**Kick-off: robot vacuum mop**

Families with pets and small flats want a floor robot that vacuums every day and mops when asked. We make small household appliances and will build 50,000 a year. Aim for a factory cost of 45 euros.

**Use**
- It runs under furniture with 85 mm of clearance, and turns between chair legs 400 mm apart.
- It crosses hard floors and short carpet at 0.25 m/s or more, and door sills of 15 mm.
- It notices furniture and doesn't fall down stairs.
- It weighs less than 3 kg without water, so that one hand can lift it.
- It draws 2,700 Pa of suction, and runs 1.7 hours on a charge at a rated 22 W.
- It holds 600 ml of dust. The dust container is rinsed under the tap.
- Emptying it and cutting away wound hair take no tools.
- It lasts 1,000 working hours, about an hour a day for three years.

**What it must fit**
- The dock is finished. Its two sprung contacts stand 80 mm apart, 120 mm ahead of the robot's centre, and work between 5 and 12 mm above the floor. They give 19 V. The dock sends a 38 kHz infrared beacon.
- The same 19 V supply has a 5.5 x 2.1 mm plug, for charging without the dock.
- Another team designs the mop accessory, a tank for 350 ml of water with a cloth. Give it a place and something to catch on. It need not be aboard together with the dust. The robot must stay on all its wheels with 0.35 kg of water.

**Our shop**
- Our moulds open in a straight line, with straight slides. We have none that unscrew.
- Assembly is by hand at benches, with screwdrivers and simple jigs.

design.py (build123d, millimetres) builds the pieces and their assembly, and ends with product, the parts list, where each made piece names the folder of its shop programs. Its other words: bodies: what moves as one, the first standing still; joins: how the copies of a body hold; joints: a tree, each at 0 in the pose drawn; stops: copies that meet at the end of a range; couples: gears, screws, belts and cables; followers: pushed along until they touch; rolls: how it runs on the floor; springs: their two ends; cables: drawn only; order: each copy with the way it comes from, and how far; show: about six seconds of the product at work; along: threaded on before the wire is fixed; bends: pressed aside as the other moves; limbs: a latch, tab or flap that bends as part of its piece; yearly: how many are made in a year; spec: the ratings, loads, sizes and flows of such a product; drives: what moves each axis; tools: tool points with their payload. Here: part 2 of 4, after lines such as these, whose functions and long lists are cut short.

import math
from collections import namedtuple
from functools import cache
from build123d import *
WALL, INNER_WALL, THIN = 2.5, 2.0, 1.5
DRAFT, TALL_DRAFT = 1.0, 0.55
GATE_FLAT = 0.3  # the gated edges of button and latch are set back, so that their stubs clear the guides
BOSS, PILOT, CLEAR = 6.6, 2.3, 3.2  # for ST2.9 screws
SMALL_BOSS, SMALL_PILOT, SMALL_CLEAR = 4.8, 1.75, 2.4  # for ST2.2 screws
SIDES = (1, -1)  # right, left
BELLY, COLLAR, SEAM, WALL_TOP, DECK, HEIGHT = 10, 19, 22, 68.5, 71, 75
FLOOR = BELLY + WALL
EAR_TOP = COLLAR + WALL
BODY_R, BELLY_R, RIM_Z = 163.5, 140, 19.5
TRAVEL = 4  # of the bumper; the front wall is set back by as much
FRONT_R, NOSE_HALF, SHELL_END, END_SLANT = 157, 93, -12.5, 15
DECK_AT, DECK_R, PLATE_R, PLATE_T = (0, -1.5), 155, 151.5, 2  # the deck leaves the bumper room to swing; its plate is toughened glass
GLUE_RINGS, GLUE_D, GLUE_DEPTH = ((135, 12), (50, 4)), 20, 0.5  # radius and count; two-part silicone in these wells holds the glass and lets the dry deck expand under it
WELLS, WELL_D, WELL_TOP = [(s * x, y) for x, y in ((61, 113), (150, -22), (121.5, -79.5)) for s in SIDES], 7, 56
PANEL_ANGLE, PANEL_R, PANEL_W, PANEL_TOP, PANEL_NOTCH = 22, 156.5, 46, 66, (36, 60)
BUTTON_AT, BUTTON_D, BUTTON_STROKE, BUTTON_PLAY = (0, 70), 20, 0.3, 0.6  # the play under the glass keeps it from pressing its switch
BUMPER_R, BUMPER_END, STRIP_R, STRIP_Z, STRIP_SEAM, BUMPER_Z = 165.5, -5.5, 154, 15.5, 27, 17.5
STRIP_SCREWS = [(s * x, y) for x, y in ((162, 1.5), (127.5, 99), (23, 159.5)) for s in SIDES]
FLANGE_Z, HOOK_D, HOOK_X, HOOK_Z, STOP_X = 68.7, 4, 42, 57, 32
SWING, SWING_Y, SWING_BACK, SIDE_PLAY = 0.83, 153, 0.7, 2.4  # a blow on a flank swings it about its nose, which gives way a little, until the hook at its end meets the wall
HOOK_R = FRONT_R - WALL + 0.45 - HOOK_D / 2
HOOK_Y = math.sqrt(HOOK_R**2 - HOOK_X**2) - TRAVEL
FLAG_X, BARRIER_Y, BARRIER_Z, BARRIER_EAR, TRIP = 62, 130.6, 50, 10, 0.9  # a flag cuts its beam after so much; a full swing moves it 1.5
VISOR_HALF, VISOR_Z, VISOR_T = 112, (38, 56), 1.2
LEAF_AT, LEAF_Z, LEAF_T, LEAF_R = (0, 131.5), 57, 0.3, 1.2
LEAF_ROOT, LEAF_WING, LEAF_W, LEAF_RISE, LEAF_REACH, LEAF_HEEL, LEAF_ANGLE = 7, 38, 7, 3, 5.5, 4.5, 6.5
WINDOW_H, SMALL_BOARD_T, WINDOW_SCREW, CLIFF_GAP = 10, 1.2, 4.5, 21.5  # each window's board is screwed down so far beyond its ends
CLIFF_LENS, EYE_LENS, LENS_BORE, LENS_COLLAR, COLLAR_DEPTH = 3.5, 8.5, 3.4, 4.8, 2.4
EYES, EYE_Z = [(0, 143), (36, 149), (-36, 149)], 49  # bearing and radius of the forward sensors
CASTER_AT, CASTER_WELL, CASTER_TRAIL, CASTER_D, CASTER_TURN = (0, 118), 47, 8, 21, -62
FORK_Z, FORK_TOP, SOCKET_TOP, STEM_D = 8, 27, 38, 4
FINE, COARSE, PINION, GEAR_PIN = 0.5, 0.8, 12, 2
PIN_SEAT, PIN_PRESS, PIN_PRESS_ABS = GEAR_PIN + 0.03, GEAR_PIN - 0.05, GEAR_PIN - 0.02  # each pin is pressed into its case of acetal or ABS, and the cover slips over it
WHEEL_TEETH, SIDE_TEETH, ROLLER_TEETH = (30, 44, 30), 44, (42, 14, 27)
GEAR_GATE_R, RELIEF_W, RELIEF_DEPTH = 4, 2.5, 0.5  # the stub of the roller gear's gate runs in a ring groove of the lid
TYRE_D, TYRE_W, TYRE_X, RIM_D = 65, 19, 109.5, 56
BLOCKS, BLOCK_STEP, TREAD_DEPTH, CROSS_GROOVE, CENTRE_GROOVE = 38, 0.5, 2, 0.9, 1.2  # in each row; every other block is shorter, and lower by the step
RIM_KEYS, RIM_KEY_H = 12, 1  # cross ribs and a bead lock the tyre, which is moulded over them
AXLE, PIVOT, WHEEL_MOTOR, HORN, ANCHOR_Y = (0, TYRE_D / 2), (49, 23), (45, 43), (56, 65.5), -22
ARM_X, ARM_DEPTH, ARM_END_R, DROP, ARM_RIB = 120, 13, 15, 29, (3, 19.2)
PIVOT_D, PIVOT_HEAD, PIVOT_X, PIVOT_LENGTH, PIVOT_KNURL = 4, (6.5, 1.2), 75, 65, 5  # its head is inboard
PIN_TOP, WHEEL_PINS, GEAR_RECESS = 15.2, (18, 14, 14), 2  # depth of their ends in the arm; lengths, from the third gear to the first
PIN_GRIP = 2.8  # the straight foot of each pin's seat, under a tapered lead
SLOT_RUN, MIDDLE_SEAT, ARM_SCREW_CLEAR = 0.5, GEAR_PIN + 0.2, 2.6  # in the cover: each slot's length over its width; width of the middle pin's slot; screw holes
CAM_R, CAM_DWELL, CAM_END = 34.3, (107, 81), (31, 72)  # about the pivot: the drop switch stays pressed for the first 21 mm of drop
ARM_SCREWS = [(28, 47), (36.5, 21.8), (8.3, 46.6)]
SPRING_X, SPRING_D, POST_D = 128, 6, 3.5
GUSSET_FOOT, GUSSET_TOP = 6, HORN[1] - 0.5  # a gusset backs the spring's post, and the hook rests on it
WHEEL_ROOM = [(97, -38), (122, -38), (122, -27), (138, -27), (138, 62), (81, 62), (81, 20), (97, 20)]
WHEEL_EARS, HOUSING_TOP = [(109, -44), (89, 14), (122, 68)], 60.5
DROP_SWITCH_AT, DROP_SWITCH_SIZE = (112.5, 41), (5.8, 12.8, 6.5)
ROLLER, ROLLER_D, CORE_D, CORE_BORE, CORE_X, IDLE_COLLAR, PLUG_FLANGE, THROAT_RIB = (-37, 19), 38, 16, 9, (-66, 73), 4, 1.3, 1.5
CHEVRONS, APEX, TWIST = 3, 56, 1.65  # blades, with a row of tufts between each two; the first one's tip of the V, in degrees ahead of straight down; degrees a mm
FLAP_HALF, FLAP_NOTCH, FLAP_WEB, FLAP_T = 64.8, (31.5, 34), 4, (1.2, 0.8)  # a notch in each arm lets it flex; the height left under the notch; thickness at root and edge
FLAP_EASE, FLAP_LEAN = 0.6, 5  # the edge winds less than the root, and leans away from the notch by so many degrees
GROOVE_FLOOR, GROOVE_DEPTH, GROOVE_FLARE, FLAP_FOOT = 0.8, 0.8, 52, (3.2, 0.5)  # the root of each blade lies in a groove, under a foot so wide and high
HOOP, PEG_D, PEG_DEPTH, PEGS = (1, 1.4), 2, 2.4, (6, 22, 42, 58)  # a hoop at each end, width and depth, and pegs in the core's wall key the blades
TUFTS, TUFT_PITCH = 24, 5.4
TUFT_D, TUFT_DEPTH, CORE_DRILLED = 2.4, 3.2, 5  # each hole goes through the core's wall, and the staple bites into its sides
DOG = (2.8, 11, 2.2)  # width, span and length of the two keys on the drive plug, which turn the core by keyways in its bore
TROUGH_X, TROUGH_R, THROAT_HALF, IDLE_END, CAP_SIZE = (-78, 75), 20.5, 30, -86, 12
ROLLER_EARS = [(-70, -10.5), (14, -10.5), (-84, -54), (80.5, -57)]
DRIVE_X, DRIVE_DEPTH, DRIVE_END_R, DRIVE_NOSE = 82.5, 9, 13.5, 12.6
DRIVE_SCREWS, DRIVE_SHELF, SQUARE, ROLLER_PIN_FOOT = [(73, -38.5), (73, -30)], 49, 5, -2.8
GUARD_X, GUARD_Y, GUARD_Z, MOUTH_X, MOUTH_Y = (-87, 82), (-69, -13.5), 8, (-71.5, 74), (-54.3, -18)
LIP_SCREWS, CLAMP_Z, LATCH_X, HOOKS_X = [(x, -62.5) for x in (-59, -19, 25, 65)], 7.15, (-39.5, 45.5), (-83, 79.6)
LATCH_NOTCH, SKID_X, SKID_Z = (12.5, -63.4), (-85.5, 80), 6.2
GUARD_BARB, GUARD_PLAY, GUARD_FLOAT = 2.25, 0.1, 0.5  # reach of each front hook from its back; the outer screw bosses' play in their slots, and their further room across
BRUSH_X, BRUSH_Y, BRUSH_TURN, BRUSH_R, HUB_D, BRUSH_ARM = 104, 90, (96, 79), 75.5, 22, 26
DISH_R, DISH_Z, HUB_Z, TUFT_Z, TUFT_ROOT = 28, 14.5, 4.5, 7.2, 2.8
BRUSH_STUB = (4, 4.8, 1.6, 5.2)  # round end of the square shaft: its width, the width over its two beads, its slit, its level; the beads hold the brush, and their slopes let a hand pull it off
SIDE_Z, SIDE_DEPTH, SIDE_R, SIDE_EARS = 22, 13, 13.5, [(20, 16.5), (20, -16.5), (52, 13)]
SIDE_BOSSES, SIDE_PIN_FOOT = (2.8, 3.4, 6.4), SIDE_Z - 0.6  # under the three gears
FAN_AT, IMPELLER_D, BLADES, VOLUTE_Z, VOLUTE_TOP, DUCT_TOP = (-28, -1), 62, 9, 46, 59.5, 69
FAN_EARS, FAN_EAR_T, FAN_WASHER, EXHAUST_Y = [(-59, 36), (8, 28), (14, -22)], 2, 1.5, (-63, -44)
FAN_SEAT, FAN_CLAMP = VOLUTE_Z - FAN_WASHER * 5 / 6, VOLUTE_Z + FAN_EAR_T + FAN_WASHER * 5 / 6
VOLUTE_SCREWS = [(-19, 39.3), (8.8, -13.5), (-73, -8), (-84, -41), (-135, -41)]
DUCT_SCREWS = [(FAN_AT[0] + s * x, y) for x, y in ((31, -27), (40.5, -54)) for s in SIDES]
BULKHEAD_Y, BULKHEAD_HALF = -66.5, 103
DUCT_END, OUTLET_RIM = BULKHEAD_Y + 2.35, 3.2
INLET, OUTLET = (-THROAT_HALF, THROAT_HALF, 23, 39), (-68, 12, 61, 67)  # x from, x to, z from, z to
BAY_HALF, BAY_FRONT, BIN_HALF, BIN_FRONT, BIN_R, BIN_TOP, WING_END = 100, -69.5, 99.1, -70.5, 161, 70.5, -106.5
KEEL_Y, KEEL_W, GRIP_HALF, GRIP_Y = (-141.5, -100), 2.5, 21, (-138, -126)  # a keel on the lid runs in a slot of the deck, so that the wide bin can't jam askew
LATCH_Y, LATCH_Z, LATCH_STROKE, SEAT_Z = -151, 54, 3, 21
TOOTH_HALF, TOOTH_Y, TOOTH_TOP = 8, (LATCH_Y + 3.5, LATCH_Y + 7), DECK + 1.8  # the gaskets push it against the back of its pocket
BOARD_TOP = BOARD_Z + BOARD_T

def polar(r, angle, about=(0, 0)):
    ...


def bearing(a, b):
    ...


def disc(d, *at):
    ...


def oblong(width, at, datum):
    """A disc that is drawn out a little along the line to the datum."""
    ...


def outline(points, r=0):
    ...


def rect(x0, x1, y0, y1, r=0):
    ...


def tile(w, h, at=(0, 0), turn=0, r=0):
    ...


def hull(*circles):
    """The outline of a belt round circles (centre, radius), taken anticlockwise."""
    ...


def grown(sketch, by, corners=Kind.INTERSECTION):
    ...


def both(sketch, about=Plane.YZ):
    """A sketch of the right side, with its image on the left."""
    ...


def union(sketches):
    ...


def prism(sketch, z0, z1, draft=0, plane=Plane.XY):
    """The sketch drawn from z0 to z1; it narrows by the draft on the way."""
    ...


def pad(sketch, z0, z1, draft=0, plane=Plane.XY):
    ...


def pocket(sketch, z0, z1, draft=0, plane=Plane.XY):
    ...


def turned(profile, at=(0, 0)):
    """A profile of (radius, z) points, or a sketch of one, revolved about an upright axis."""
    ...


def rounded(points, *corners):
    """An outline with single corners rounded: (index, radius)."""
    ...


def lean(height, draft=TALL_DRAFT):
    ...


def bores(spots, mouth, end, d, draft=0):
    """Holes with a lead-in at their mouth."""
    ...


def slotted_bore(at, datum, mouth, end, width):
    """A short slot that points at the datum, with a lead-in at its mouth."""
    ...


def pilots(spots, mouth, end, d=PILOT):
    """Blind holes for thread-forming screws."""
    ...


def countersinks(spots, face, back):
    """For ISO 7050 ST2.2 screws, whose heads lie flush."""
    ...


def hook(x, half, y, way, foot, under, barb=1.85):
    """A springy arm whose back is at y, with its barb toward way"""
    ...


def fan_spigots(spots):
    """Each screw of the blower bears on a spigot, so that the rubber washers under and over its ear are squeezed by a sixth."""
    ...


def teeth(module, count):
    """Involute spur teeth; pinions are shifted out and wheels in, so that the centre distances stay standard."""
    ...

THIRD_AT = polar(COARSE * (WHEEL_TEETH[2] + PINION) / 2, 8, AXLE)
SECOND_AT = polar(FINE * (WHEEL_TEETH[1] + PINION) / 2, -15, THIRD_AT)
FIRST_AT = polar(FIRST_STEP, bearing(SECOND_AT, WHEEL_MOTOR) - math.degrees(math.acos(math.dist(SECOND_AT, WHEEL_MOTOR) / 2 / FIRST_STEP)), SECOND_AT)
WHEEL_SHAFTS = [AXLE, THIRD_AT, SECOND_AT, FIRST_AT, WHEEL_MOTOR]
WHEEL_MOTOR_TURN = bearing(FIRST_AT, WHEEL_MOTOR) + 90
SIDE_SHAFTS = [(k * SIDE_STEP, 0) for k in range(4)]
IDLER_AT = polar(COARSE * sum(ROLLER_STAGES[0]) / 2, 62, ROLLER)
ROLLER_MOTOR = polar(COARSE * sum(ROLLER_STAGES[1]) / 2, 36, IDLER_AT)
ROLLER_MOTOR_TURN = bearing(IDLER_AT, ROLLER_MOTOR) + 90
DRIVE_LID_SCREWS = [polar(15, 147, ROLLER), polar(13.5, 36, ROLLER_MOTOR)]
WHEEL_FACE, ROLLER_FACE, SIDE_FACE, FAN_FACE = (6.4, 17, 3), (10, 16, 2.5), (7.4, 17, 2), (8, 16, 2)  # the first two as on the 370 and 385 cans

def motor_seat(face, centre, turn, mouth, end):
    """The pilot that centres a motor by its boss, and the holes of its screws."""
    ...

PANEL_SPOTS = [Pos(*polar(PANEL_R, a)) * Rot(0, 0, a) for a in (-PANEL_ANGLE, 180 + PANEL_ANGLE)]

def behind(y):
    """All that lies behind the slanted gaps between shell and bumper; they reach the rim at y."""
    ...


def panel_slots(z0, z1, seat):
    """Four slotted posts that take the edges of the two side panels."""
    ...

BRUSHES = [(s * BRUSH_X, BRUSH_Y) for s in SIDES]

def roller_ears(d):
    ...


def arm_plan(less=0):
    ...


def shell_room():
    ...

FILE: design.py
def shell_notches():
    """Where the skirt is left out: at the bin, and at the two side panels."""
    return [prism(rect(-140, 140, -200, WING_END + 1.2), SEAM, DECK, TALL_DRAFT), *(prism(at * tile(20, PANEL_NOTCH[0]), SEAM, PANEL_NOTCH[1], DRAFT) for at in PANEL_SPOTS)]


def keel_slot():
    """In the deck, from a flared mouth at the rim."""
    half, throat = KEEL_W / 2 + 0.2, TOOTH_Y[0] - 2
    return prism(both(outline([(0, KEEL_Y[1] + 2), (half, KEEL_Y[1] + 2), (half, throat), (5, throat - 10), (5, -170), (0, -170)])), DECK, HEIGHT - PLATE_T)


@cache
def make_top_shell():
    seat, cup = HEIGHT - PLATE_T, DECK - 1
    with BuildPart() as p:
        add(turned(rounded([(0, SEAM), (BODY_R, SEAM), (BODY_R - lean(HEIGHT - SEAM), HEIGHT), (0, HEIGHT)], (2, 3))))
        add([shell_room(), *shell_notches()], mode=Mode.SUBTRACT)
        deck = turned(rounded([(0, 0), (DECK_R + lean(DECK), 0), (DECK_R - lean(HEIGHT - DECK), HEIGHT), (0, HEIGHT)], (2, 1.5)), DECK_AT)
        add(prism(tile(350, 350) - behind(SHELL_END), SEAM, HEIGHT + 1, -TALL_DRAFT) - deck, mode=Mode.SUBTRACT)
        pocket(disc(2 * PLATE_R + 1.6, DECK_AT), seat, HEIGHT)
        pocket(disc(GLUE_D, *[polar(r, (k + 0.5) * 360 / count, DECK_AT) for r, count in GLUE_RINGS for k in range(count)]), seat, seat - GLUE_DEPTH, 45)
        pad(union([tile(1.2, 100, (x, 75)) for x in (-45, -20, 20, 45)] + [tile(140, 1.2, (0, y)) for y in (28, 50, 90)]), DECK, DECK - 2.5)  # ribs
        pad(disc(BOSS, *WELLS), WELL_TOP, DECK, -DRAFT)
        pilots(WELLS, WELL_TOP, DECK - 1)
        add(panel_slots(DECK, PANEL_TOP - 5, PANEL_TOP + 0.1))
        for face, way in ((BULKHEAD_Y + 0.05, 1), (BULKHEAD_Y - INNER_WALL - 0.05, -1)):  # a flared slot for the bulkhead
            jaw = outline([(face, DECK), (face, DECK - 1.4), (face + way * 0.8, DECK - 3), (face + way * 1.4, DECK - 3), (face + way * 1.45, DECK)])
            for s in SIDES:
                pad(jaw, s * 84, s * 96, plane=Plane.YZ)
        # The button lies in a cup, and the glass keeps it in
        pad(disc(BUTTON_D + 8.6, BUTTON_AT), DECK, cup - THIN)
        pocket(disc(BUTTON_D + 4.6, BUTTON_AT), cup, seat, -DRAFT)
        pocket(disc(10, BUTTON_AT), cup - THIN, cup)
        pocket(rect(-TOOTH_HALF - 0.6, TOOTH_HALF + 0.6, TOOTH_Y[0] + 0.1, TOOTH_Y[1] + 1), DECK, HEIGHT, -DRAFT)
        add(keel_slot(), mode=Mode.SUBTRACT)
    return p.part


def make_button():
    r, top = BUTTON_D / 2, HEIGHT - PLATE_T - BUTTON_PLAY
    with BuildPart() as p:
        add(turned(rounded([(0, HEIGHT + 0.3), (r - 0.1, HEIGHT + 0.3), (r, top), (r + 2, top), (r + 2, top - THIN), (r - THIN, top - THIN), (r - THIN - 0.1, HEIGHT - 1.2), (0, HEIGHT - 1.2)], (1, 1))))
        pad(tile(8, 1.3) + tile(1.3, 8), BOARD_TOP + 5, HEIGHT - 1.2, -TALL_DRAFT)
        pocket(rect(r + 2 - GATE_FLAT, BUTTON_D, -r, r), top - THIN, top)
    return p.part


# ---------------------------------------------------------------- Bumper
def bumper_radius(z, inset=0):
    return BUMPER_R - inset - lean(z - BUMPER_Z)


def bumper_room():
    top, step = HEIGHT - 3, FRONT_R + 3
    return turned([(0, 0), (bumper_radius(0, WALL), 0), (bumper_radius(top, WALL), top), (step + 0.1, top), (step, FLANGE_Z), (0, FLANGE_Z)])


def visor_seat(play=0):
    """The rebate of the dark band in the bumper, drawn out to the front."""
    floor = turned([(0, 0), (bumper_radius(0, VISOR_T), 0), (bumper_radius(HEIGHT, VISOR_T), HEIGHT), (0, HEIGHT)])
    return prism(rect(-VISOR_HALF - play, VISOR_HALF + play, VISOR_Z[0] - play, VISOR_Z[1] + play), -100, -220, plane=Plane.XZ) - floor


def eye_apertures():
    tiles = []
    for angle, radius in EYES:
        a = math.radians(angle)
        for k in (-1, 0, 1):
            aside = k * EYE_LENS + TRAVEL * math.sin(a)
            out = math.sqrt(bumper_radius(EYE_Z, 1.8) ** 2 - aside**2)
            tiles.append(tile(EYE_LENS * math.cos(a) - THIN, 8, (aside * math.cos(a) + out * math.sin(a), EYE_Z), r=1.5))
    return prism(union(tiles), -110, -170, plane=Plane.XZ) - bumper_room()


@cache
def make_bumper():
    top, step = HEIGHT - 1, FRONT_R + 1
    end_hooks = [(s * (HOOK_R - SIDE_PLAY), 3) for s in SIDES]
    hooks = [(s * HOOK_X, HOOK_Y) for s in SIDES] + end_hooks
    stop = math.sqrt(FRONT_R**2 - (STOP_X - 1) ** 2)  # the front wall lies one travel behind
    with BuildPart() as p:
        add(turned(rounded([(0, BUMPER_Z), (BUMPER_R, BUMPER_Z), (bumper_radius(top), top), (step + 0.1, top), (step, FLANGE_Z + 2), (0, FLANGE_Z + 2)], (2, 3))))
        add(bumper_room(), mode=Mode.SUBTRACT)
        pocket(disc(300) - rect(-FLAG_X - 6, FLAG_X + 6, 100, 170) - disc(HOOK_D + 2.4, *end_hooks) + disc(288), FLANGE_Z, HEIGHT)
        pocket(behind(BUMPER_END), BUMPER_Z, HEIGHT, -TALL_DRAFT)
        # Screw ribs, stop ribs, hooks behind the front wall, the flags of the light barriers, and the guides that it swings about
        ribs = union([Rot(0, 0, bearing((0, 0), at)) * rect(math.hypot(*at) - 2.25, BUMPER_R - 1.6, -2.25, 2.25, 0.8) for at in STRIP_SCREWS])
        ribs += both(rect(STOP_X - 1, STOP_X + 0.6, stop + 0.05, BUMPER_R))
        add(prism(ribs, BUMPER_Z, HEIGHT - 2.5, -TALL_DRAFT) & turned([(0, 0), (bumper_radius(0, 1.7), 0), (bumper_radius(HEIGHT, 1.7), HEIGHT), (step + 1, HEIGHT), (step + 1, FLANGE_Z + 1), (0, FLANGE_Z + 1)]))
        pilots(STRIP_SCREWS, BUMPER_Z, BUMPER_Z + 8.3, SMALL_PILOT)
        pad(disc(HOOK_D, *hooks) + both(rect(FLAG_X - 0.9, FLAG_X + 0.9, BARRIER_Y + TRIP - 0.1, BARRIER_Y + TRIP + TRAVEL)), FLANGE_Z, HOOK_Z - 1, TALL_DRAFT)
        pad(both(rect(CLIFF_GAP - 2, CLIFF_GAP + 0.1, SWING_Y - 6, SWING_Y + 3)), FLANGE_Z, FLANGE_Z - 5, TALL_DRAFT)
        add([visor_seat(0.15), eye_apertures()], mode=Mode.SUBTRACT)
    return p.part


def make_visor():
    """Passes infrared light"""
    low, high = VISOR_Z
    with BuildPart() as p:
        add(turned([(bumper_radius(low, VISOR_T), low), (bumper_radius(low), low), (bumper_radius(high), high), (bumper_radius(high, VISOR_T), high)]))
        add(prism(rect(-VISOR_HALF, VISOR_HALF, 0, 180), low, high, TALL_DRAFT), mode=Mode.INTERSECT)
    return p.part


def make_bumper_strip():
    side_notch = outline([polar(150, 5.6), polar(158, 5.9), polar(162, 7.4), polar(161.8, 12), polar(162.2, 16), polar(163, 20.4), polar(158, 21.8), polar(150, 22.5)])
    nose_notch = rounded([(-22, 150), (22, 150), (17, 160.8), (-17, 160.8)], (2, 3), (3, 3))
    with BuildPart() as p:
        add(turned([(STRIP_R, STRIP_Z), (BUMPER_R - 0.8, STRIP_Z), (BUMPER_R, STRIP_Z + 0.8), (BUMPER_R, BUMPER_Z), (STRIP_R, BUMPER_Z)]))
        pocket(behind(BUMPER_END), STRIP_Z, BUMPER_Z)
        pocket(both(Rot(0, 0, STRIP_SEAM) * rect(STRIP_R - 1, BUMPER_R - 3, -0.4, 0.4)), STRIP_Z, STRIP_Z + 0.3)
        pocket(both(side_notch) + nose_notch + disc(44, *BRUSHES), STRIP_Z, BUMPER_Z)
        countersinks(STRIP_SCREWS, STRIP_Z, BUMPER_Z)
    return p.part


def make_bumper_spring():
    """A foot, an upright web and two wings that press on the bumper's hooks; the origin is under the screw"""
    knee, face = LEAF_R + LEAF_T, LEAF_REACH
    foot, low = LEAF_ROOT - 2, LEAF_RISE
    centre = (LEAF_ROOT, face + LEAF_T + LEAF_R)
    bend = (disc(2 * knee, centre) - disc(2 * LEAF_R, centre)) & outline([centre, polar(3, -90, centre), polar(3, LEAF_ANGLE - 90, centre)])
    wing = Pos(*centre) * Rot(0, 0, LEAF_ANGLE) * rect(0, LEAF_WING, -knee, -LEAF_R)
    with BuildPart() as p:
        pad(rounded([(-foot, -LEAF_HEEL), (foot, -LEAF_HEEL), (foot, face - LEAF_R), (-foot, face - LEAF_R)], (0, 1), (1, 1)) - disc(CLEAR), 0, LEAF_T)
        pad((disc(2 * knee, (face - LEAF_R, knee)) - disc(2 * LEAF_R, (face - LEAF_R, knee))) & rect(face - LEAF_R, face + 1, 0, knee), -foot, foot, plane=Plane.YZ)
        pad(rect(-foot, foot, face, face + LEAF_T), knee, low)
        pad(rect(-LEAF_ROOT, LEAF_ROOT, face, face + LEAF_T) + both(bend + wing), low, low + LEAF_W)
    return p.part


# ---------------------------------------------------------------- Wheel module; in the arm's pieces x is forward, y up and z outboard
def horn_plan():
    return hull((WHEEL_MOTOR, 8), (HORN, 3.5))

def cam_plan(inner=None):
    """A dwell about the pivot, then a ramp; with inner, the web that carries it."""
    start, knee = CAM_DWELL
    dwell = (disc(2 * CAM_R, PIVOT) - disc(2 * (inner or CAM_R - 1.4), PIVOT)) & outline([PIVOT, polar(60, start, PIVOT), polar(60, knee, PIVOT)])
    return dwell + outline([polar(CAM_R, knee, PIVOT), polar(*CAM_END, PIVOT), polar(inner or CAM_END[0] - 1.7, CAM_END[1], PIVOT), polar(inner or CAM_R - 1.4, knee, PIVOT)])


def make_right_arm():
    """The gear case, which is the suspension arm."""
    tops = (1.9, 5.4 + GEAR_RECESS, 1.9 + GEAR_RECESS)  # of the bosses under the three gears
    with BuildPart() as p:
        pad(arm_plan() + disc(5, ARM_RIB), 0, ARM_DEPTH, TALL_DRAFT)
        pad(horn_plan() + cam_plan(25), 0, THIN)
        pocket(arm_plan(THIN + 0.3), THIN, ARM_DEPTH, -TALL_DRAFT)
        pad(disc(SMALL_BOSS, *ARM_SCREWS) + disc(8, PIVOT), 0, ARM_DEPTH, TALL_DRAFT)
        pad(disc(POST_D, HORN), THIN, ARM_DEPTH + THIN, TALL_DRAFT)  # for the spring; the cover holds its end
        pad(disc(14.4, AXLE), 0, -6, DRAFT)  # seat of the bush
        pad(disc(28, AXLE) - disc(25, AXLE), 0, -5, DRAFT)  # labyrinth ring
        pad(disc(6, THIRD_AT), 0, PIN_TOP - WHEEL_PINS[0] - 1.2, DRAFT)
        pad(cam_plan(), 0, -10, TALL_DRAFT)
        for at, top, length in zip(WHEEL_SHAFTS[1:4], tops, WHEEL_PINS):
            pad(disc(4.4, at), THIN, top, DRAFT)
            foot = PIN_TOP - length
            taper = max(top - foot - PIN_GRIP, 0.5)
            bores([at], top, top - taper, PIN_PRESS_ABS + 2 * lean(taper), TALL_DRAFT)
            pocket(disc(PIN_PRESS_ABS, at), top - taper, foot)
        bores([PIVOT], 0, ARM_DEPTH, PIVOT_D + 0.15, -TALL_DRAFT)
        pocket(disc(11.02, AXLE), THIN, THIN - 6, TALL_DRAFT)
        pocket(disc(9, AXLE), THIN - 6, -6)
        motor_seat(WHEEL_FACE, WHEEL_MOTOR, WHEEL_MOTOR_TURN, 0, THIN)
        pilots(ARM_SCREWS, ARM_DEPTH, ARM_DEPTH - 9, SMALL_PILOT)
    return p.part


def make_right_arm_cover():
    """The third gear's pin locates it in a round seat, and the first gear's pin clocks it. All slots point at that seat, so the nylon may shrink and swell"""
    face, floor = ARM_DEPTH + THIN, PIN_TOP + 0.7  # room for the longest pin that ISO 2338 allows
    with BuildPart() as p:
        pad(arm_plan() + disc(5, ARM_RIB) + horn_plan(), ARM_DEPTH, face)
        pad(disc(8.8, AXLE), ARM_DEPTH, 8.8, DRAFT)
        pad(disc(7, PIVOT), face, face + 0.6)  # runs against the housing
        pad(disc(4.4, *WHEEL_SHAFTS[1:4]), face, floor + 1, DRAFT)
        pad(disc(4.4, THIRD_AT), ARM_DEPTH, ARM_DEPTH - 0.3, DRAFT)
        bores([THIRD_AT], ARM_DEPTH - 0.3, floor, PIN_SEAT)
        for at, mouth, width in ((SECOND_AT, ARM_DEPTH - 0.3, MIDDLE_SEAT), (FIRST_AT, 9.3, PIN_SEAT)):
            pad(oblong(4.4, at, THIRD_AT), ARM_DEPTH, mouth, DRAFT)
            slotted_bore(at, THIRD_AT, mouth, floor, width)
        bores([AXLE], 8.8, face, 6.2, TALL_DRAFT)
        slotted_bore(HORN, THIRD_AT, ARM_DEPTH, face, POST_D - 0.05)
        pocket(disc(ARM_SCREW_CLEAR, *ARM_SCREWS) + disc(PIVOT_D + 0.15, PIVOT), ARM_DEPTH, face + 1)
    return p.part


def mirrored(part, plane):
    with BuildPart() as p:
        add(part)
        mirror(about=plane, mode=Mode.REPLACE)
    return p.part


def make_left_arm():
    return mirrored(make_right_arm(), Plane.XY)


def make_left_arm_cover():
    return mirrored(make_right_arm_cover(), Plane.XY)


def compound_gear(wheel, wheel_w, pinion, pinion_w, recess=0):
    """A wheel and a pinion (module, teeth) in one, running on a pin, whose boss may reach into a recess; z = 0 is the wheel's free face"""
    with BuildPart() as p:
        pad(teeth(*wheel), 0, wheel_w)
        pad(teeth(*pinion), wheel_w, wheel_w + pinion_w)
        if recess:
            pocket(disc(4.8), 0, recess)
        pocket(disc(GEAR_PIN + 0.15), 0, wheel_w + pinion_w)
    return p.part


def make_wheel_gear():
    return compound_gear((FINE, WHEEL_TEETH[0]), 3, (FINE, PINION), 4, GEAR_RECESS)


def make_wheel_third_gear():
    return compound_gear((FINE, WHEEL_TEETH[1]), 3.3, (COARSE, PINION), 7.2)


def axle_flats(play=0):
    return disc(7.6 + play) & tile(10, 5.6 + play)


def make_wheel_output_gear():
    """Gear and axle in one; z = 0 is the inboard face of the gear case"""
    with BuildPart() as p:
        pad(teeth(COARSE, WHEEL_TEETH[2]), 2, 8.5)
        pocket(disc(17.6) - disc(9), 2, 4)
        pocket(disc(17.6) - disc(9), 6.5, 8.5)
        pad(disc(9), 1.7, 2)
        pad(disc(7.88), 2, -9, TALL_DRAFT)
        pad(axle_flats(), -9, -14.8, TALL_DRAFT)
        pad(disc(6), 8.5, ARM_DEPTH + THIN - 0.2, TALL_DRAFT)
        pocket(disc(3), ARM_DEPTH + THIN, -4.5, TALL_DRAFT)
        pilots([(0, 0)], -14.8, -6)
    return p.part


def keyed_rim():
    """The hub's outside, which the tyre is moulded on: a bead takes side loads, and cross ribs take the torque"""
    half, r = TYRE_W / 2, RIM_D / 2
    with BuildPart() as p:
        add(turned([(0, -half), (r - 0.1, -half), (r, -1.5), (r + RIM_KEY_H - 0.05, -1), (r + RIM_KEY_H, 0), (r + RIM_KEY_H - 0.05, 1), (r, 1.5), (r - 0.1, half), (0, half)]))
        for way in SIDES:
            with PolarLocations(0, RIM_KEYS):
                add(prism(rect(r - 1, r + RIM_KEY_H - 0.1, -1, 1), 0, way * (half - 2), TALL_DRAFT))
    return p.part


def make_wheel_hub():
    """z = 0 is the middle of the tread, +z the open side toward the gear case."""
    half, r = TYRE_W / 2, RIM_D / 2
    web = -4.3
    with BuildPart() as p:
        add(keyed_rim())
        add([turned([(0, -half), (r - 2.1, -half), (r - 2.2, web - 2), (0, web - 2)]), turned([(0, web), (r - 2.2, web), (r - 2, half), (0, half)])], mode=Mode.SUBTRACT)
        pad(disc(12), web, 1.5, DRAFT)
        pad(disc(21) - disc(18), web, half - 1, TALL_DRAFT)  # labyrinth ring
        pad(union([Rot(0, 0, 60 * k) * rect(10, r - 1.5, -0.7, 0.7) for k in range(6)]), web, 2.5, TALL_DRAFT)
        pocket(axle_flats(0.2), 1.5, web, TALL_DRAFT)
        pocket(disc(CLEAR), web - 2, web)
    return p.part


def make_tyre():
    """Two rows of broad blocks, parted by thin cross grooves. Long and short blocks take turns, so that the centre groove zigzags."""
    r, half, pitch = TYRE_D / 2, TYRE_W / 2, 360 / BLOCKS
    floor, low = r - TREAD_DEPTH, r - BLOCK_STEP
    with BuildSketch() as cell:  # of one block, between two cross grooves
        add(outline([(0, 0), polar(TYRE_D, -pitch / 2), polar(TYRE_D, pitch / 2)]))
        offset(amount=-CROSS_GROOVE / 2, kind=Kind.INTERSECTION)
    with BuildPart() as p:
        pad(disc(2 * floor), -half, half)
        for row, way in enumerate(SIDES):
            for k, (top, start) in enumerate(((r, 0), (low, CENTRE_GROOVE))):
                ring = turned([(floor - 1, way * start), (top, way * start), (top, way * (half - 0.8)), (top - 0.6, way * half), (floor - 1, way * half)])
                block = ring & prism(cell.sketch, -TYRE_W, TYRE_W)
                with PolarLocations(0, BLOCKS // 2, start_angle=(row + k + 0.5) * pitch):
                    add(block)
        add(keyed_rim(), mode=Mode.SUBTRACT)
    return p.part


def pivot_bore(x0, x1):
    return prism(disc(PIVOT_D - 0.04, PIVOT), x0, x1, plane=Plane.YZ)


def pivot_mouth():
    return Plane.YZ * turned([(0, PIVOT_X), (PIVOT_D / 2 + 0.3, PIVOT_X), (PIVOT_D / 2 - 0.1, PIVOT_X + 0.6), (0, PIVOT_X + 0.6)], PIVOT)


def drop_hook_windows():
    """Under the barbs of the hooks that hold the drop switch."""
    x, y = DROP_SWITCH_AT
    return union([tile(4, 1.2, (x, y + s * (DROP_SWITCH_SIZE[1] / 2 - 0.5))) for s in SIDES])


def make_pivot_pin():
    """z = 0 is under its head"""
    r, (head_d, head_h) = PIVOT_D / 2, PIVOT_HEAD
    with BuildPart() as p:
        add(turned([(0, -head_h), (head_d / 2, -head_h), (head_d / 2, 0), (r, 0), (r, PIVOT_LENGTH - 0.8), (r - 0.5, PIVOT_LENGTH), (0, PIVOT_LENGTH)]))
    return p.part


def make_right_wheel_housing():
    """Covers tyre, arm and motor, and carries the pivot, the spring and the drop switch"""
    room, roof = outline(WHEEL_ROOM, 3), HOUSING_TOP - INNER_WALL
    arch = lambda more: rect(98.2 - more, 121 + more, -25 - more, 25 + more, 1.5 + more)
    slot, (pivot_y, pivot_z) = (ARM_X - 0.6, ARM_X + ARM_DEPTH + THIN + 0.6), PIVOT
    (x, y), (width, length, height) = DROP_SWITCH_AT, DROP_SWITCH_SIZE
    dropped = Pos(*PIVOT) * Rot(0, 0, DROP) * Pos(-pivot_y, -pivot_z) * horn_plan()
    gusset = outline([(ANCHOR_Y - GUSSET_FOOT, HOUSING_TOP), (ANCHOR_Y, HOUSING_TOP), (ANCHOR_Y, GUSSET_TOP), (ANCHOR_Y - THIN, GUSSET_TOP)])
    with BuildPart() as p:
        pad(grown(room, INNER_WALL), COLLAR, HOUSING_TOP, TALL_DRAFT)
        pad(arch(INNER_WALL), HOUSING_TOP, WALL_TOP, DRAFT)
        pad(disc(BOSS + 2.4, *WHEEL_EARS), COLLAR, EAR_TOP)
        pocket(room, COLLAR, roof, TALL_DRAFT)
        pocket(arch(0), roof, WALL_TOP - INNER_WALL, DRAFT)
        add(prism(rect(ARM_X + 1.2, 138.5, -1, 1), roof, 46, TALL_DRAFT) - prism(arm_plan(), ARM_X, 140, plane=Plane.YZ))  # carries the robot's weight on the arm
        pad(disc(POST_D, (SPRING_X, ANCHOR_Y)), HOUSING_TOP, DECK - 0.4, TALL_DRAFT)
        add(prism(gusset, SPRING_X - THIN, SPRING_X + THIN, plane=Plane.YZ) & prism(tile(THIN, 3 * GUSSET_FOOT, (SPRING_X, ANCHOR_Y)), HOUSING_TOP, DECK, TALL_DRAFT))
        # Bearings of the pivot: a boss inboard, and outboard a pillar that is cored from above
        pad(rect(PIVOT_X, 80.5, pivot_y - 4, pivot_y + 4), COLLAR, pivot_z + 4, TALL_DRAFT)
        pad(rect(slot[1], 139, pivot_y - 4.2, pivot_y + 4.2), roof, COLLAR, TALL_DRAFT)
        pocket(rect(slot[1] + 2.2, 142, pivot_y - 1.9, pivot_y + 1.9), pivot_z + 4, HOUSING_TOP, -TALL_DRAFT)
        add([pivot_bore(70, 145), pivot_mouth()], mode=Mode.SUBTRACT)
        # The drop switch snaps in between two ribs and two hooks
        pad(union([tile(1.3, 8, (x + s * (width / 2 + 0.75), y)) for s in SIDES]), HOUSING_TOP, HOUSING_TOP + 3)
        add([hook(x, 2, y + s * (length / 2 + 1.3), -s, HOUSING_TOP, HOUSING_TOP + height + 0.05) for s in SIDES])
        pocket(rect(*slot, 33, 59.5) + disc(3.6, DROP_SWITCH_AT) + drop_hook_windows() + tile(9, 22, (87.5, 41), r=3), roof, HOUSING_TOP)
        pocket(dropped, *slot, plane=Plane.YZ)  # the end of the slot stops the horn at full drop
        pocket(disc(CLEAR, *WHEEL_EARS), COLLAR, EAR_TOP)
    return p.part


def make_left_wheel_housing():
    return mirrored(make_right_wheel_housing(), Plane.YZ)


def coil(outer, wire, length):
    with BuildPart() as p:
        pad(disc(outer) - disc(outer - 2 * wire), 0, length)
    return p.part


SUSPENSION = dict(wire=0.6, outer=SPRING_D, active_coils=46, free_length=37, fitted_length=HORN[0] - ANCHOR_Y - POST_D, ends="hooks")  # with its hooks round both posts it pulls 8 N, which is 7 N at the tyre
LATCH_SPRING = dict(wire=0.7, outer=9, active_coils=12, free_length=40, fitted_length=LATCH_Z - SEAT_Z - INNER_WALL, ends="closed")  # 3 N


def make_suspension_spring():
    return coil(SUSPENSION["outer"], SUSPENSION["wire"], SUSPENSION["fitted_length"])


# ---------------------------------------------------------------- Caster; its roller trails toward -y
def make_caster_fork():
    roof, axle = FORK_TOP - 2.5, (-CASTER_TRAIL, CASTER_D / 2)
    with BuildPart() as p:
        for inset, top, mode in ((0, roof, Mode.ADD), (THIN + 0.2, roof - INNER_WALL, Mode.SUBTRACT)):
            for z in (FORK_Z, top):
                with BuildSketch(Plane.XY.offset(z)), Locations((0, -CASTER_TRAIL)):
                    Ellipse(18 - inset - lean(z - FORK_Z, DRAFT), 13.4 - inset - lean(z - FORK_Z, DRAFT))
            loft(mode=mode)
        pad(both(rect(13.2, 16.6, -CASTER_TRAIL - 2.4, -CASTER_TRAIL + 2.4)), FORK_Z, roof - 1, -TALL_DRAFT)
        pad(disc(STEM_D + 4.6), roof, FORK_TOP)
        pocket(disc(STEM_D - 0.05), roof - INNER_WALL, FORK_TOP)
        pocket(disc(PIN_PRESS, axle), -20, 20, plane=Plane.YZ)
    return p.part


def make_caster_roller():
    r, half = CASTER_D / 2, 10
    with BuildPart() as p:
        with BuildSketch(Plane.XZ):
            with BuildLine():
                ThreePointArc((r - 3, -half), (r, 0), (r - 3, half))
                Polyline((r - 3, half), (r - 4.4, half), (r - 4.5, 1), (2.7, 1), (2.5, half + 2.7), (1.22, half + 2.7), (1.08, 0), (1.22, -half - 2.7), (2.5, -half - 2.7), (2.7, -1), (r - 4.5, -1), (r - 4.4, -half), (r - 3, -half))
            make_face()
        revolve(axis=Axis.Z)
    return p.part


STEM_HEAD, STEM_LENGTH, STEM_KNURL = (6.4, 1.3), 18, 4
STEM_GROOVE = (3.2, 15.6, 16.6)  # an O-ring in it springs out over the socket, and lets a hand pull the caster out from below


def make_caster_stem():
    r, (groove, low, high) = STEM_D / 2, STEM_GROOVE
    with BuildPart() as p:
        add(turned([(0, -STEM_HEAD[1]), (STEM_HEAD[0] / 2, -STEM_HEAD[1]), (STEM_HEAD[0] / 2, 0), (r, 0), (r, STEM_LENGTH - 0.4), (r - 0.4, STEM_LENGTH), (0, STEM_LENGTH)]))
        pocket(disc(STEM_D + 1) - disc(groove), low, high)
    return p.part


# ---------------------------------------------------------------- Roller unit
def vault(r, x0, x1):
    """Half a cylinder over the roller, its ends drafted."""
    y, z = ROLLER
    return prism(disc(2 * r, ROLLER), x0 - 1, x1 + 1, plane=Plane.YZ) & prism(rect(x0, x1, y - r - 1, y + r + 1), z, z + r + 1, DRAFT)


def throat_room(more=0, end=BULKHEAD_Y - 1):
    return prism(rect(-THROAT_HALF - more, THROAT_HALF + more, end, ROLLER[0]), COLLAR, INLET[3] + more, TALL_DRAFT)


def make_roller_housing():
    """The vault over the roller and the throat that leads to the bin"""
    y, z = ROLLER
    idle = lambda more: prism(rect(IDLE_END - more, TROUGH_X[0] + 1, y - CAP_SIZE / 2 - 0.15 - more, y + CAP_SIZE / 2 + 0.15 + more), COLLAR, z + CAP_SIZE / 2 + 0.1 + more, TALL_DRAFT)
    with BuildPart() as p:
        add([vault(TROUGH_R + INNER_WALL, TROUGH_X[0] - INNER_WALL, TROUGH_X[1] + INNER_WALL), throat_room(INNER_WALL, BULKHEAD_Y), idle(INNER_WALL)])
        pad(roller_ears(BOSS + 1), COLLAR, EAR_TOP)
        pad(disc(BOSS, *DRIVE_SCREWS), DRIVE_SHELF, z + 17, -DRAFT)
        pad(disc(BOSS + 1, FAN_EARS[2]), FAN_SEAT, z + 9, -TALL_DRAFT)
        add([vault(TROUGH_R, *TROUGH_X), throat_room(), idle(0)], mode=Mode.SUBTRACT)
        add(prism(tile(1.4, TROUGH_R, (THROAT_RIB, y - TROUGH_R / 2 - 2)), INLET[3] + 1, z + 9, TALL_DRAFT) - vault(TROUGH_R + 0.2, *TROUGH_X))  # rib in the throat
        pocket(disc(DRIVE_NOSE + 0.1, ROLLER), TROUGH_X[1] - 2, DRIVE_X, plane=Plane.YZ)
        pocket(disc(CLEAR, *ROLLER_EARS), COLLAR, EAR_TOP)
        pilots(DRIVE_SCREWS, DRIVE_SHELF, DRIVE_SHELF - 8)
        fan_spigots(FAN_EARS[2:])
    return p.part


def drive_plan(less=0):
    return hull((ROLLER, DRIVE_END_R - less), (IDLER_AT, 19.4 - less), (ROLLER_MOTOR, 14 - less), (IDLER_AT, 19.4 - less))


def make_roller_gear_case():
    """Its round end shows through the belly; x is forward, y up and z to the right."""
    lobes = disc(SMALL_BOSS + 0.4, *DRIVE_LID_SCREWS)
    with BuildPart() as p:
        pad(drive_plan() + lobes, 0, DRIVE_DEPTH, TALL_DRAFT)
        pocket(drive_plan(THIN) - lobes, THIN, DRIVE_DEPTH, -TALL_DRAFT)
        pad(disc(DRIVE_NOSE, ROLLER), 0, TROUGH_X[1] - DRIVE_X, TALL_DRAFT)
        pad(rect(DRIVE_SCREWS[0][1] - 3.4, DRIVE_SCREWS[1][1] + 3.4, DRIVE_SHELF - 0.09, DRIVE_SHELF + WALL + 0.09), 0, DRIVE_SCREWS[0][0] - DRIVE_X - 4, TALL_DRAFT)
        pad(disc(5, IDLER_AT), THIN, THIN + 0.2)
        pocket(disc(9.8, ROLLER), THIN, -10, TALL_DRAFT)
        pad(disc(4.6, IDLER_AT), 0, ROLLER_PIN_FOOT - 1, DRAFT)
        bores([IDLER_AT], THIN + 0.2, ROLLER_PIN_FOOT, PIN_PRESS)
        motor_seat(ROLLER_FACE, ROLLER_MOTOR, ROLLER_MOTOR_TURN, 0, THIN)
        pocket(disc(CLEAR, *[(y, x - DRIVE_X) for x, y in DRIVE_SCREWS]), 1 - DRIVE_SHELF, -DRIVE_SHELF - WALL - 1, plane=Plane.XZ)
        pilots(DRIVE_LID_SCREWS, DRIVE_DEPTH, 2, SMALL_PILOT)
    return p.part


def make_roller_gear_lid():
    with BuildPart() as p:
        pad(drive_plan() + disc(SMALL_BOSS + 0.4, *DRIVE_LID_SCREWS), DRIVE_DEPTH, DRIVE_DEPTH + THIN)
        pad(disc(4.6, IDLER_AT), DRIVE_DEPTH + THIN, 11.3)
        bores([IDLER_AT], DRIVE_DEPTH, 11.3, PIN_SEAT)
        pocket(disc(2 * GEAR_GATE_R + RELIEF_W, IDLER_AT) - disc(2 * GEAR_GATE_R - RELIEF_W, IDLER_AT), DRIVE_DEPTH, DRIVE_DEPTH + RELIEF_DEPTH, 30)
        pocket(disc(SMALL_CLEAR, *DRIVE_LID_SCREWS), DRIVE_DEPTH, DRIVE_DEPTH + THIN)
    return p.part


def make_roller_gear():
    return compound_gear((COARSE, ROLLER_TEETH[0]), 2.8, (COARSE, ROLLER_TEETH[1]), 4.2)


def make_roller_output_gear():
    """With the square socket that drives the roller"""
    end = TROUGH_X[1] - DRIVE_X
    with BuildPart() as p:
        pad(teeth(COARSE, ROLLER_TEETH[2]), THIN + 0.2, 5.6)
        pad(disc(9.6), THIN + 0.2, end, TALL_DRAFT)
        pocket(tile(SQUARE + 0.25, SQUARE + 0.25), end, 2.5, TALL_DRAFT)
        pocket(disc(16) - disc(9), 4, 5.6)
    return p.part


def winding(x):
    """How far the first blade's root lies ahead of straight down, in degrees."""
    return APEX - TWIST * abs(x)


def round_core(shape):
    """One for each chevron."""
    return [Rot(360 / CHEVRONS * k, 0, 0) * shape for k in range(CHEVRONS)]


def beside(r, angle, aside=0):
    """(y, z) of a point so far from the roller's axis and so many degrees ahead of straight down, moved ahead square to its radius."""
    return polar(aside, angle, polar(r, angle - 90))


def wound(section, start, end):
    """A loft along the roller through the wires section(x)."""
    count = max(round(abs(end - start) / 7), 2)
    return Solid.make_loft([section(start + (end - start) * k / count) for k in range(count + 1)])


def groove_section(x):
    """Its walls flare, so that the four jaws of the mould leave it wherever it lies."""
    r, turn, rise = CORE_D / 2 - GROOVE_DEPTH, winding(x), 2 * GROOVE_DEPTH
    corners = [(r, GROOVE_FLOOR / 2), (r + rise, GROOVE_FLOOR / 2 + lean(rise, GROOVE_FLARE))]
    return Wire.make_polygon([(x, *beside(at, turn, s * half)) for s in SIDES for at, half in corners[::s]])


def blade_section(x, leaf, over):
    """It leaves its foot square, and curves over to its edge: the inner leaf (1), the outer one (-1), the web under the notch between them (0), or the foot alone."""
    turn, r, (root, edge), (width, high) = winding(x), CORE_D / 2, FLAP_T, FLAP_FOOT
    foot = [(x, *beside(at, turn, s * width / 2)) for s in SIDES for at in (r + high, r - high)[::s]]
    if leaf is None:
        return Wire.make_polygon(foot)
    top = (ROLLER_D / 2 - 0.02, FLAP_EASE * turn + leaf * FLAP_LEAN, edge) if leaf else (r + FLAP_WEB, turn, root)
    levels = [(r + high, turn, root), (r + FLAP_WEB / 2, turn, root), top]
    front, rear = ([(x, *beside(at, angle, s * (thick + over) / 2)) for at, angle, thick in levels] for s in SIDES)
    return Wire([*Wire.make_polygon([front[0], *foot, rear[0]], close=False).edges(), Edge.make_bezier(*rear), Edge.make_line(rear[-1], front[-1]), Edge.make_bezier(*front[::-1])])


def core_spot(x, turn):
    """z = 0 is the core's face, and +z points into it."""
    return Pos(x, 0, 0) * Rot(turn, 0, 0) * Pos(0, 0, -CORE_D / 2)


def tuft_spots():
    """A V row midway between each two blades."""
    spots = [(k - (TUFTS - 1) / 2) * TUFT_PITCH for k in range(TUFTS)]
    return [core_spot(x, winding(x) + (row + 0.5) * 360 / CHEVRONS) for row in range(CHEVRONS) for x in spots]


def peg_spots():
    return [core_spot(s * x, winding(x) + row * 360 / CHEVRONS) for row in range(CHEVRONS) for x in PEGS for s in SIDES]


def peg():
    """It fills a drilled hole, to the drill's point."""
    return turned([(0, 0.2), (PEG_D / 2, 0.2), (PEG_D / 2, PEG_DEPTH), (0, PEG_DEPTH + 0.3 * PEG_D)])


def core_rod():
    return prism(disc(CORE_D), *CORE_X, plane=Plane.YZ)


def core_bores():
    """From each end up to a web under the tips of the Vs."""
    return [prism(disc(CORE_BORE), end, math.copysign(1, end), TALL_DRAFT, Plane.YZ) for end in CORE_X]


def flap_seats():
    """The six helical grooves, and the rebates of the two hoops."""
    hoops = [prism(disc(CORE_D + 2) - disc(CORE_D - 2 * HOOP[1]), end, end - math.copysign(HOOP[0], end), plane=Plane.YZ) for end in CORE_X]
    return hoops + [groove for end in CORE_X for groove in round_core(wound(groove_section, 0, end - math.copysign(HOOP[0] / 2, end)))]


def make_roller_core(drilled=True):
    """x = 0 is at the tips of the Vs."""
    width, span, length = DOG
    with BuildPart() as p:
        add(core_rod())
        for cut in flap_seats() + core_bores():
            add(cut, mode=Mode.SUBTRACT)
        pocket(tile(width + 0.1, span + 0.2), CORE_X[1], CORE_X[1] - length - 0.4, TALL_DRAFT, Plane.YZ)
        if drilled:
            add([at * prism(disc(TUFT_D), -1, CORE_DRILLED) for at in tuft_spots()], mode=Mode.SUBTRACT)
            add([at * peg() for at in peg_spots()], mode=Mode.SUBTRACT)
    return p.part


def blades(over=0):
    """Three thin helical chevrons, each in one length, whose feet run on to the hoops. over: so much thicker."""
    lengths = []
    for s, last in zip(SIDES, CORE_X[::-1]):
        stops = (0, *FLAP_NOTCH, FLAP_HALF, abs(last) - HOOP[0] / 2)
        lengths += [wound(lambda x: blade_section(x, leaf, over), s * start, s * end) for start, end, leaf in zip(stops, stops[1:], (1, 0, -1, None))]
    return round_core(lengths[0].fuse(*lengths[1:]))


def make_flap():
    """The roller's three blades with their roots, pegs and hoops, in one shot of TPE over the core."""
    with BuildPart() as p:
        for seat in flap_seats():
            add(seat)
        add(core_rod(), mode=Mode.INTERSECT)
        add([at * peg() for at in peg_spots()])
        add([blade - core_rod() for blade in blades()])
    return p.part


def core_plug(keyed=False):
    """z = 0 is the end of the core."""
    width, span, length = DOG
    with BuildPart() as p:
        pad(disc(CORE_D), 0, PLUG_FLANGE)
        pad(disc(CORE_BORE + 0.08), 0, -8, TALL_DRAFT)
        if keyed:
            pad(tile(width, span), 0, -length, TALL_DRAFT)
        pocket(disc(CORE_BORE - 3.6), -8, -0.7, DRAFT)
    return p.part


def make_drive_plug():
    with BuildPart() as p:
        add(core_plug(keyed=True))
        pad(tile(SQUARE, SQUARE, r=0.5), PLUG_FLANGE, 6.8, TALL_DRAFT)
        chamfer(p.edges().group_by(Axis.Z)[-1], 0.4)
        pocket(disc(2.2), -1, 5.3, DRAFT)
    return p.part


def make_idle_plug():
    """Its collar carries on the core's outline; hair that creeps past the felt gathers in its hollow."""
    face = IDLE_COLLAR + PLUG_FLANGE
    with BuildPart() as p:
        add(core_plug())
        pad(disc(CORE_D) - disc(CORE_D - 2 * THIN), PLUG_FLANGE, face, TALL_DRAFT)
        pad(disc(6.8), PLUG_FLANGE, face + 0.6, TALL_DRAFT)
        pad(disc(4), face + 0.6, face + 7.5, TALL_DRAFT)
        chamfer(p.edges().group_by(Axis.Z)[-1], 0.4)
        pocket(disc(3.2), -1, face - 1.2, DRAFT)
    return p.part


def make_roller_cap():
    """The idle bearing; z = 0 is its closed end"""
    with BuildPart() as p:
        pad(tile(CAP_SIZE, CAP_SIZE, r=1), 0, 8.5, TALL_DRAFT)
        pocket(tile(CAP_SIZE - 2.6, CAP_SIZE - 2.6, r=0.5) - disc(6.6), 8.5, THIN, TALL_DRAFT)
        pocket(disc(4.25), 8.5, THIN, TALL_DRAFT)
    return p.part


def latch_notches():
    """Room for a fingertip behind each latch of the guard, and for its tab in front."""
    half, front = LATCH_NOTCH
    return union([rect(x - half, x + half, -75, front, 1) for x in LATCH_X])


def guard_latch(x):
    """A U-spring: it rises from the guard and comes down again, with a barb over the chassis's floor and a tab at its free end."""
    root, back, top, under = LATCH_NOTCH[1], BULKHEAD_Y + 0.15, COLLAR + 2.5, FLOOR + 0.1
    side = rounded([
        (root + 1.15, BELLY), (root + 1, top), (back + 0.25, top), (back + 0.1, under + 3), (back - 0.8, under + 0.5), (back - 0.8, under), (back, under),
        (back + 0.1, SKID_Z), (back + 1.1, SKID_Z), (back + 1.3, top - 1.2), (root - 0.12, top - 1.2), (root, BELLY),
    ], (1, 1.6), (2, 1.6), (9, 0.6), (10, 0.6))
    ends = tile(12, 12, (x, root))
    return prism(side, x - 7, x + 7, plane=Plane.YZ) & (prism(ends, BELLY, top + 1, TALL_DRAFT) + prism(ends, BELLY, 0, TALL_DRAFT))


def make_guard():
    y, z = ROLLER
    front = GUARD_Y[1] - 0.8
    skid = outline([(LATCH_NOTCH[1] + 1, GUARD_Z), (MOUTH_Y[0] - 3, SKID_Z), (front - 3, SKID_Z), (front, GUARD_Z)])
    with BuildPart() as p:
        pad(rect(*GUARD_X, *GUARD_Y, 2), GUARD_Z, BELLY)
        chamfer(p.edges().group_by(Axis.Z)[0], 0.7)
        pad(skid, *SKID_X, plane=Plane.YZ)
        pocket(rect(MOUTH_X[0], MOUTH_X[1] + 0.3, GUARD_Y[0], MOUTH_Y[1] - 2), SKID_Z, GUARD_Z)
        pocket(rect(*MOUTH_X, *MOUTH_Y, 1), BELLY, GUARD_Z - 2, -DRAFT)
        pocket(union([rect(SKID_X[0] + 2, MOUTH_X[0] - 2, y + s * 6.5, y + s * 18, 1) for s in SIDES]), BELLY, GUARD_Z + 0.2)  # cores the wide skid
        pocket(latch_notches(), 0, BELLY)
        add([guard_latch(x) for x in LATCH_X] + [hook(x, 1.9, GUARD_Y[1] - 1.2, 1, BELLY, COLLAR + 0.1, GUARD_BARB) for x in HOOKS_X])
        add([turned([(0, BELLY), (SMALL_BOSS / 2, BELLY), (SMALL_BOSS / 2, FLOOR - 0.6), (SMALL_BOSS / 2 - 0.6, FLOOR), (0, FLOOR)], at) for at in LIP_SCREWS])
        pad(disc(4.4, *LIP_SCREWS), GUARD_Z, CLAMP_Z)  # the clamp bears on these, and squeezes the lip by 15%
        pocket(disc(SMALL_PILOT, *LIP_SCREWS), CLAMP_Z, FLOOR, TALL_DRAFT)
        # Under and behind the roller's cap
        pad(rect(-81, -73, y - 4, y - 2.5) + rect(-81, -73, y + 2.5, y + 4), BELLY, z - CAP_SIZE / 2, DRAFT)
        pad(rect(-82.8, -80.7, y - 4.5, y + 4.5), BELLY, z + 2, DRAFT)
    return p.part


LIP_X, LIP_SECTION = (-70, 74), [(-65.2, 7), (-56.4, 7), (-52.6, 1.2), (-51.8, 1.7), (-55.9, 8), (-65.2, 8)]


def make_lip():
    with BuildPart() as p:
        pad(outline(LIP_SECTION), *LIP_X, plane=Plane.YZ)
        pocket(union([disc(4.6, (x, y)) + rect(x - 2.3, x + 2.3, y - 4, y) for x, y in LIP_SCREWS]) + latch_notches(), 0, GUARD_Z)
    return p.part


def make_lip_clamp():
    """Its edges are bevelled and its screws sunk, so that it slides over a sill."""
    with BuildPart() as p:
        pad(rect(*LIP_X, -65.4, -57, 1), CLAMP_Z - THIN, CLAMP_Z)
        chamfer(p.edges().group_by(Axis.Z)[0], 0.6)
        pocket(latch_notches(), 0, GUARD_Z)
        countersinks(LIP_SCREWS, CLAMP_Z - THIN, CLAMP_Z)
    return p.part


# ---------------------------------------------------------------- Side brush
def side_plan(less=0):
    return hull((SIDE_SHAFTS[0], SIDE_R - less), (SIDE_SHAFTS[3], SIDE_R - less))

def make_side_gear_case():
    top = SIDE_Z + SIDE_DEPTH
    ears = disc(BOSS + 1.2, *SIDE_EARS)
    with BuildPart() as p:
        pad(side_plan() + ears, SIDE_Z, top, TALL_DRAFT)
        pocket(side_plan(THIN + 0.2), SIDE_Z + THIN, top, -TALL_DRAFT)
        pad(disc(10.4), SIDE_Z, DISH_Z + 0.5, TALL_DRAFT)  # bush, and pilot in the chassis
        for at, z in zip(SIDE_SHAFTS, SIDE_BOSSES):
            pad(disc(10.4 if at == SIDE_SHAFTS[0] else 4.6, at), SIDE_Z + THIN, SIDE_Z + z, DRAFT)
        pocket(disc(7.06), DISH_Z, SIDE_Z + 3, -TALL_DRAFT)
        pad(disc(4.6, *SIDE_SHAFTS[1:3]), SIDE_Z, SIDE_Z - 1.6, DRAFT)
        for at, z in zip(SIDE_SHAFTS[1:], SIDE_BOSSES[1:]):
            bores([at], SIDE_Z + z, SIDE_PIN_FOOT, PIN_PRESS)
        pocket(disc(CLEAR, *SIDE_EARS), SIDE_Z, top, -TALL_DRAFT)
    return p.part


def make_side_gear_lid():
    top = SIDE_Z + SIDE_DEPTH
    with BuildPart() as p:
        pad(side_plan() + disc(BOSS + 1.2, *SIDE_EARS), top, top + THIN)
        for at, boss, drop, d in zip(SIDE_SHAFTS, (7, 4.4, 4.4), (3, 3.3, 0.3), (4.2, PIN_SEAT, PIN_SEAT)):
            pad(disc(boss, at), top, top - drop, DRAFT)
            bores([at], top - drop, top + THIN, d)
        pocket(disc(CLEAR, *SIDE_EARS), top, top + THIN)
        motor_seat(SIDE_FACE, SIDE_SHAFTS[3], 90, top + THIN, top)
    return p.part


def make_side_gear():
    return compound_gear((FINE, SIDE_TEETH), 2.5, (FINE, PINION), 3.5)


def make_side_output_gear():
    with BuildPart() as p:
        pad(teeth(FINE, SIDE_TEETH), SIDE_Z + 3, SIDE_Z + 6.4)
        pad(disc(7.05), SIDE_Z + 3, DISH_Z - 1, TALL_DRAFT)
        pad(tile(SQUARE, SQUARE, r=0.6), DISH_Z - 1, TUFT_Z + THIN + 0.1, TALL_DRAFT)
        pad(disc(4.6), SIDE_Z + 6.4, SIDE_Z + SIDE_DEPTH - 3.2, DRAFT)
        pad(disc(4), SIDE_Z + SIDE_DEPTH - 3.2, SIDE_Z + SIDE_DEPTH + 1, TALL_DRAFT)
        r, bead, slit, end = BRUSH_STUB[0] / 2, BRUSH_STUB[1] / 2, *BRUSH_STUB[2:]
        add(turned([(0, TUFT_Z + THIN + 0.3), (r, TUFT_Z + THIN + 0.3), (r, end + 0.4), (r - 0.4, end), (0, end)]))
        beads = turned([(0, TUFT_Z - 0.05), (r, TUFT_Z - 0.05), (bead, TUFT_Z - 0.45), (bead, TUFT_Z - 0.65), (r - 0.4, end), (0, end)])
        add(beads & prism(tile(6, 2.4), end - 1, TUFT_Z + 1))
        pocket(tile(slit, 8), end, DISH_Z - 1.2, TALL_DRAFT)  # parts the shaft into two prongs
        pocket(disc(2), end, SIDE_Z, TALL_DRAFT)  # cores the shaft
    return p.part


def tuft_channels():
    """On top of each arm of the hub; its bristles are bonded there."""
    half = TUFT_ROOT / 2
    return [Rot(0, 0, 120 * k) * prism(rect(BRUSH_ARM - 13, BRUSH_ARM + 1, -half - 0.03, half + 0.03), TUFT_Z - half, TUFT_Z + half) for k in range(3)]


def make_brush_hub():
    r, top, arm_top = HUB_D / 2, DISH_Z - 1, TUFT_Z + TUFT_ROOT / 2
    with BuildPart() as p:
        add(turned(rounded([(0, HUB_Z), (r - 0.1, HUB_Z), (r, arm_top), (r - 0.1, top), (0, top)], (1, 1.5))))
        with PolarLocations(0, 3):
            add(prism(rect(r - 2, BRUSH_ARM, -2.8, 2.8), arm_top, HUB_Z + 0.1, 4))
        add(tuft_channels(), mode=Mode.SUBTRACT)
        pocket(disc(HUB_D - 3.4) - disc(10), top, HUB_Z + 2, DRAFT)
        pocket(tile(SQUARE + 0.15, SQUARE + 0.15, r=0.5), top, TUFT_Z + THIN, TALL_DRAFT)
        pocket(disc(6), HUB_Z, TUFT_Z)
        pocket(disc(BRUSH_STUB[0] + 0.15), TUFT_Z, TUFT_Z + THIN)
    return p.part


# ---------------------------------------------------------------- Blower
def volute_room(more=0):
    """A spiral of two half circles, and the exhaust channel that runs from it to the grille."""
    x, y = FAN_AT
    spiral = (disc(78 + 2 * more, (x - 3, y)) & rect(x - 50, x + 50, y, y + 50)) + (disc(69 + 2 * more, (x + 1.5, y)) & rect(x - 50, x + 50, y - 50, y))
    outer, inner, front, back = x - 42 - more, x - 24 + more, EXHAUST_Y[1] + more, EXHAUST_Y[0] - more
    return spiral + rounded([(outer, y), (outer, front), (-160, front), (-160, back), (inner, back), (inner, y)], (1, 8 - more), (4, 24 + more))


def volute_mouth():
    """All that lies beyond the end of the exhaust channel, just inside the grille."""
    return Rot(0, 0, PANEL_ANGLE) * rect(-200, INNER_WALL + 3 - PANEL_R, -40, 40)


def make_volute():
    with BuildPart() as p:
        pad(volute_room(THIN + 0.3) - volute_mouth() + disc(SMALL_BOSS + 0.2, *VOLUTE_SCREWS), VOLUTE_Z, VOLUTE_TOP, TALL_DRAFT)
        pad(union([hull((at, 5), (FAN_AT, 12)) for at in FAN_EARS]), VOLUTE_Z, VOLUTE_Z + FAN_EAR_T)
        pocket(volute_room(), VOLUTE_Z + THIN, VOLUTE_TOP, -TALL_DRAFT)
        pocket(disc(5.8, *FAN_EARS), VOLUTE_Z, VOLUTE_Z + FAN_EAR_T)
        motor_seat(FAN_FACE, FAN_AT, 0, VOLUTE_Z, VOLUTE_Z + THIN)
        pilots(VOLUTE_SCREWS, VOLUTE_TOP, VOLUTE_Z + 3, SMALL_PILOT)
        pocket(disc(2.2, *[polar(14.8, 45 * k, FAN_AT) for k in range(8)]), VOLUTE_Z, VOLUTE_Z + THIN)  # the impeller draws cooling air along the motor
    return p.part


def duct_plan(less=0):
    x0, x1 = OUTLET[0] - INNER_WALL, OUTLET[1] + INNER_WALL
    return hull((FAN_AT, 19 - less), ((x0 + 6, DUCT_END), 6 - less), ((x1 - 6, DUCT_END), 6 - less))


def make_volute_lid():
    """Closes the volute and is the floor of the duct; a tongue on each face laps their walls."""
    top, front = VOLUTE_TOP + THIN, rect(-170, 170, DUCT_END, 170)
    with BuildPart() as p:
        pad(volute_room(THIN + 0.2) - volute_mouth() + (duct_plan() & front) + disc(SMALL_BOSS + 0.4, *VOLUTE_SCREWS, *DUCT_SCREWS[::2]), VOLUTE_TOP, top)
        pad(volute_room() - volute_room(-1) - volute_mouth(), VOLUTE_TOP, VOLUTE_TOP - 1)
        pad((duct_plan(THIN + 0.1) - duct_plan(THIN + 1.1)) & front, top, top + 1)
        pad(rect(OUTLET[0] + 5, OUTLET[1], DUCT_END, DUCT_END + THIN), VOLUTE_TOP, OUTLET[2] - OUTLET_RIM, DRAFT)  # seat of the gasket
        pocket(disc(27, FAN_AT) + disc(SMALL_CLEAR, *VOLUTE_SCREWS, *DUCT_SCREWS), VOLUTE_TOP, top)
    return p.part


def duct_room():
    return prism(duct_plan(THIN), VOLUTE_TOP + THIN, DUCT_TOP - THIN, DRAFT)
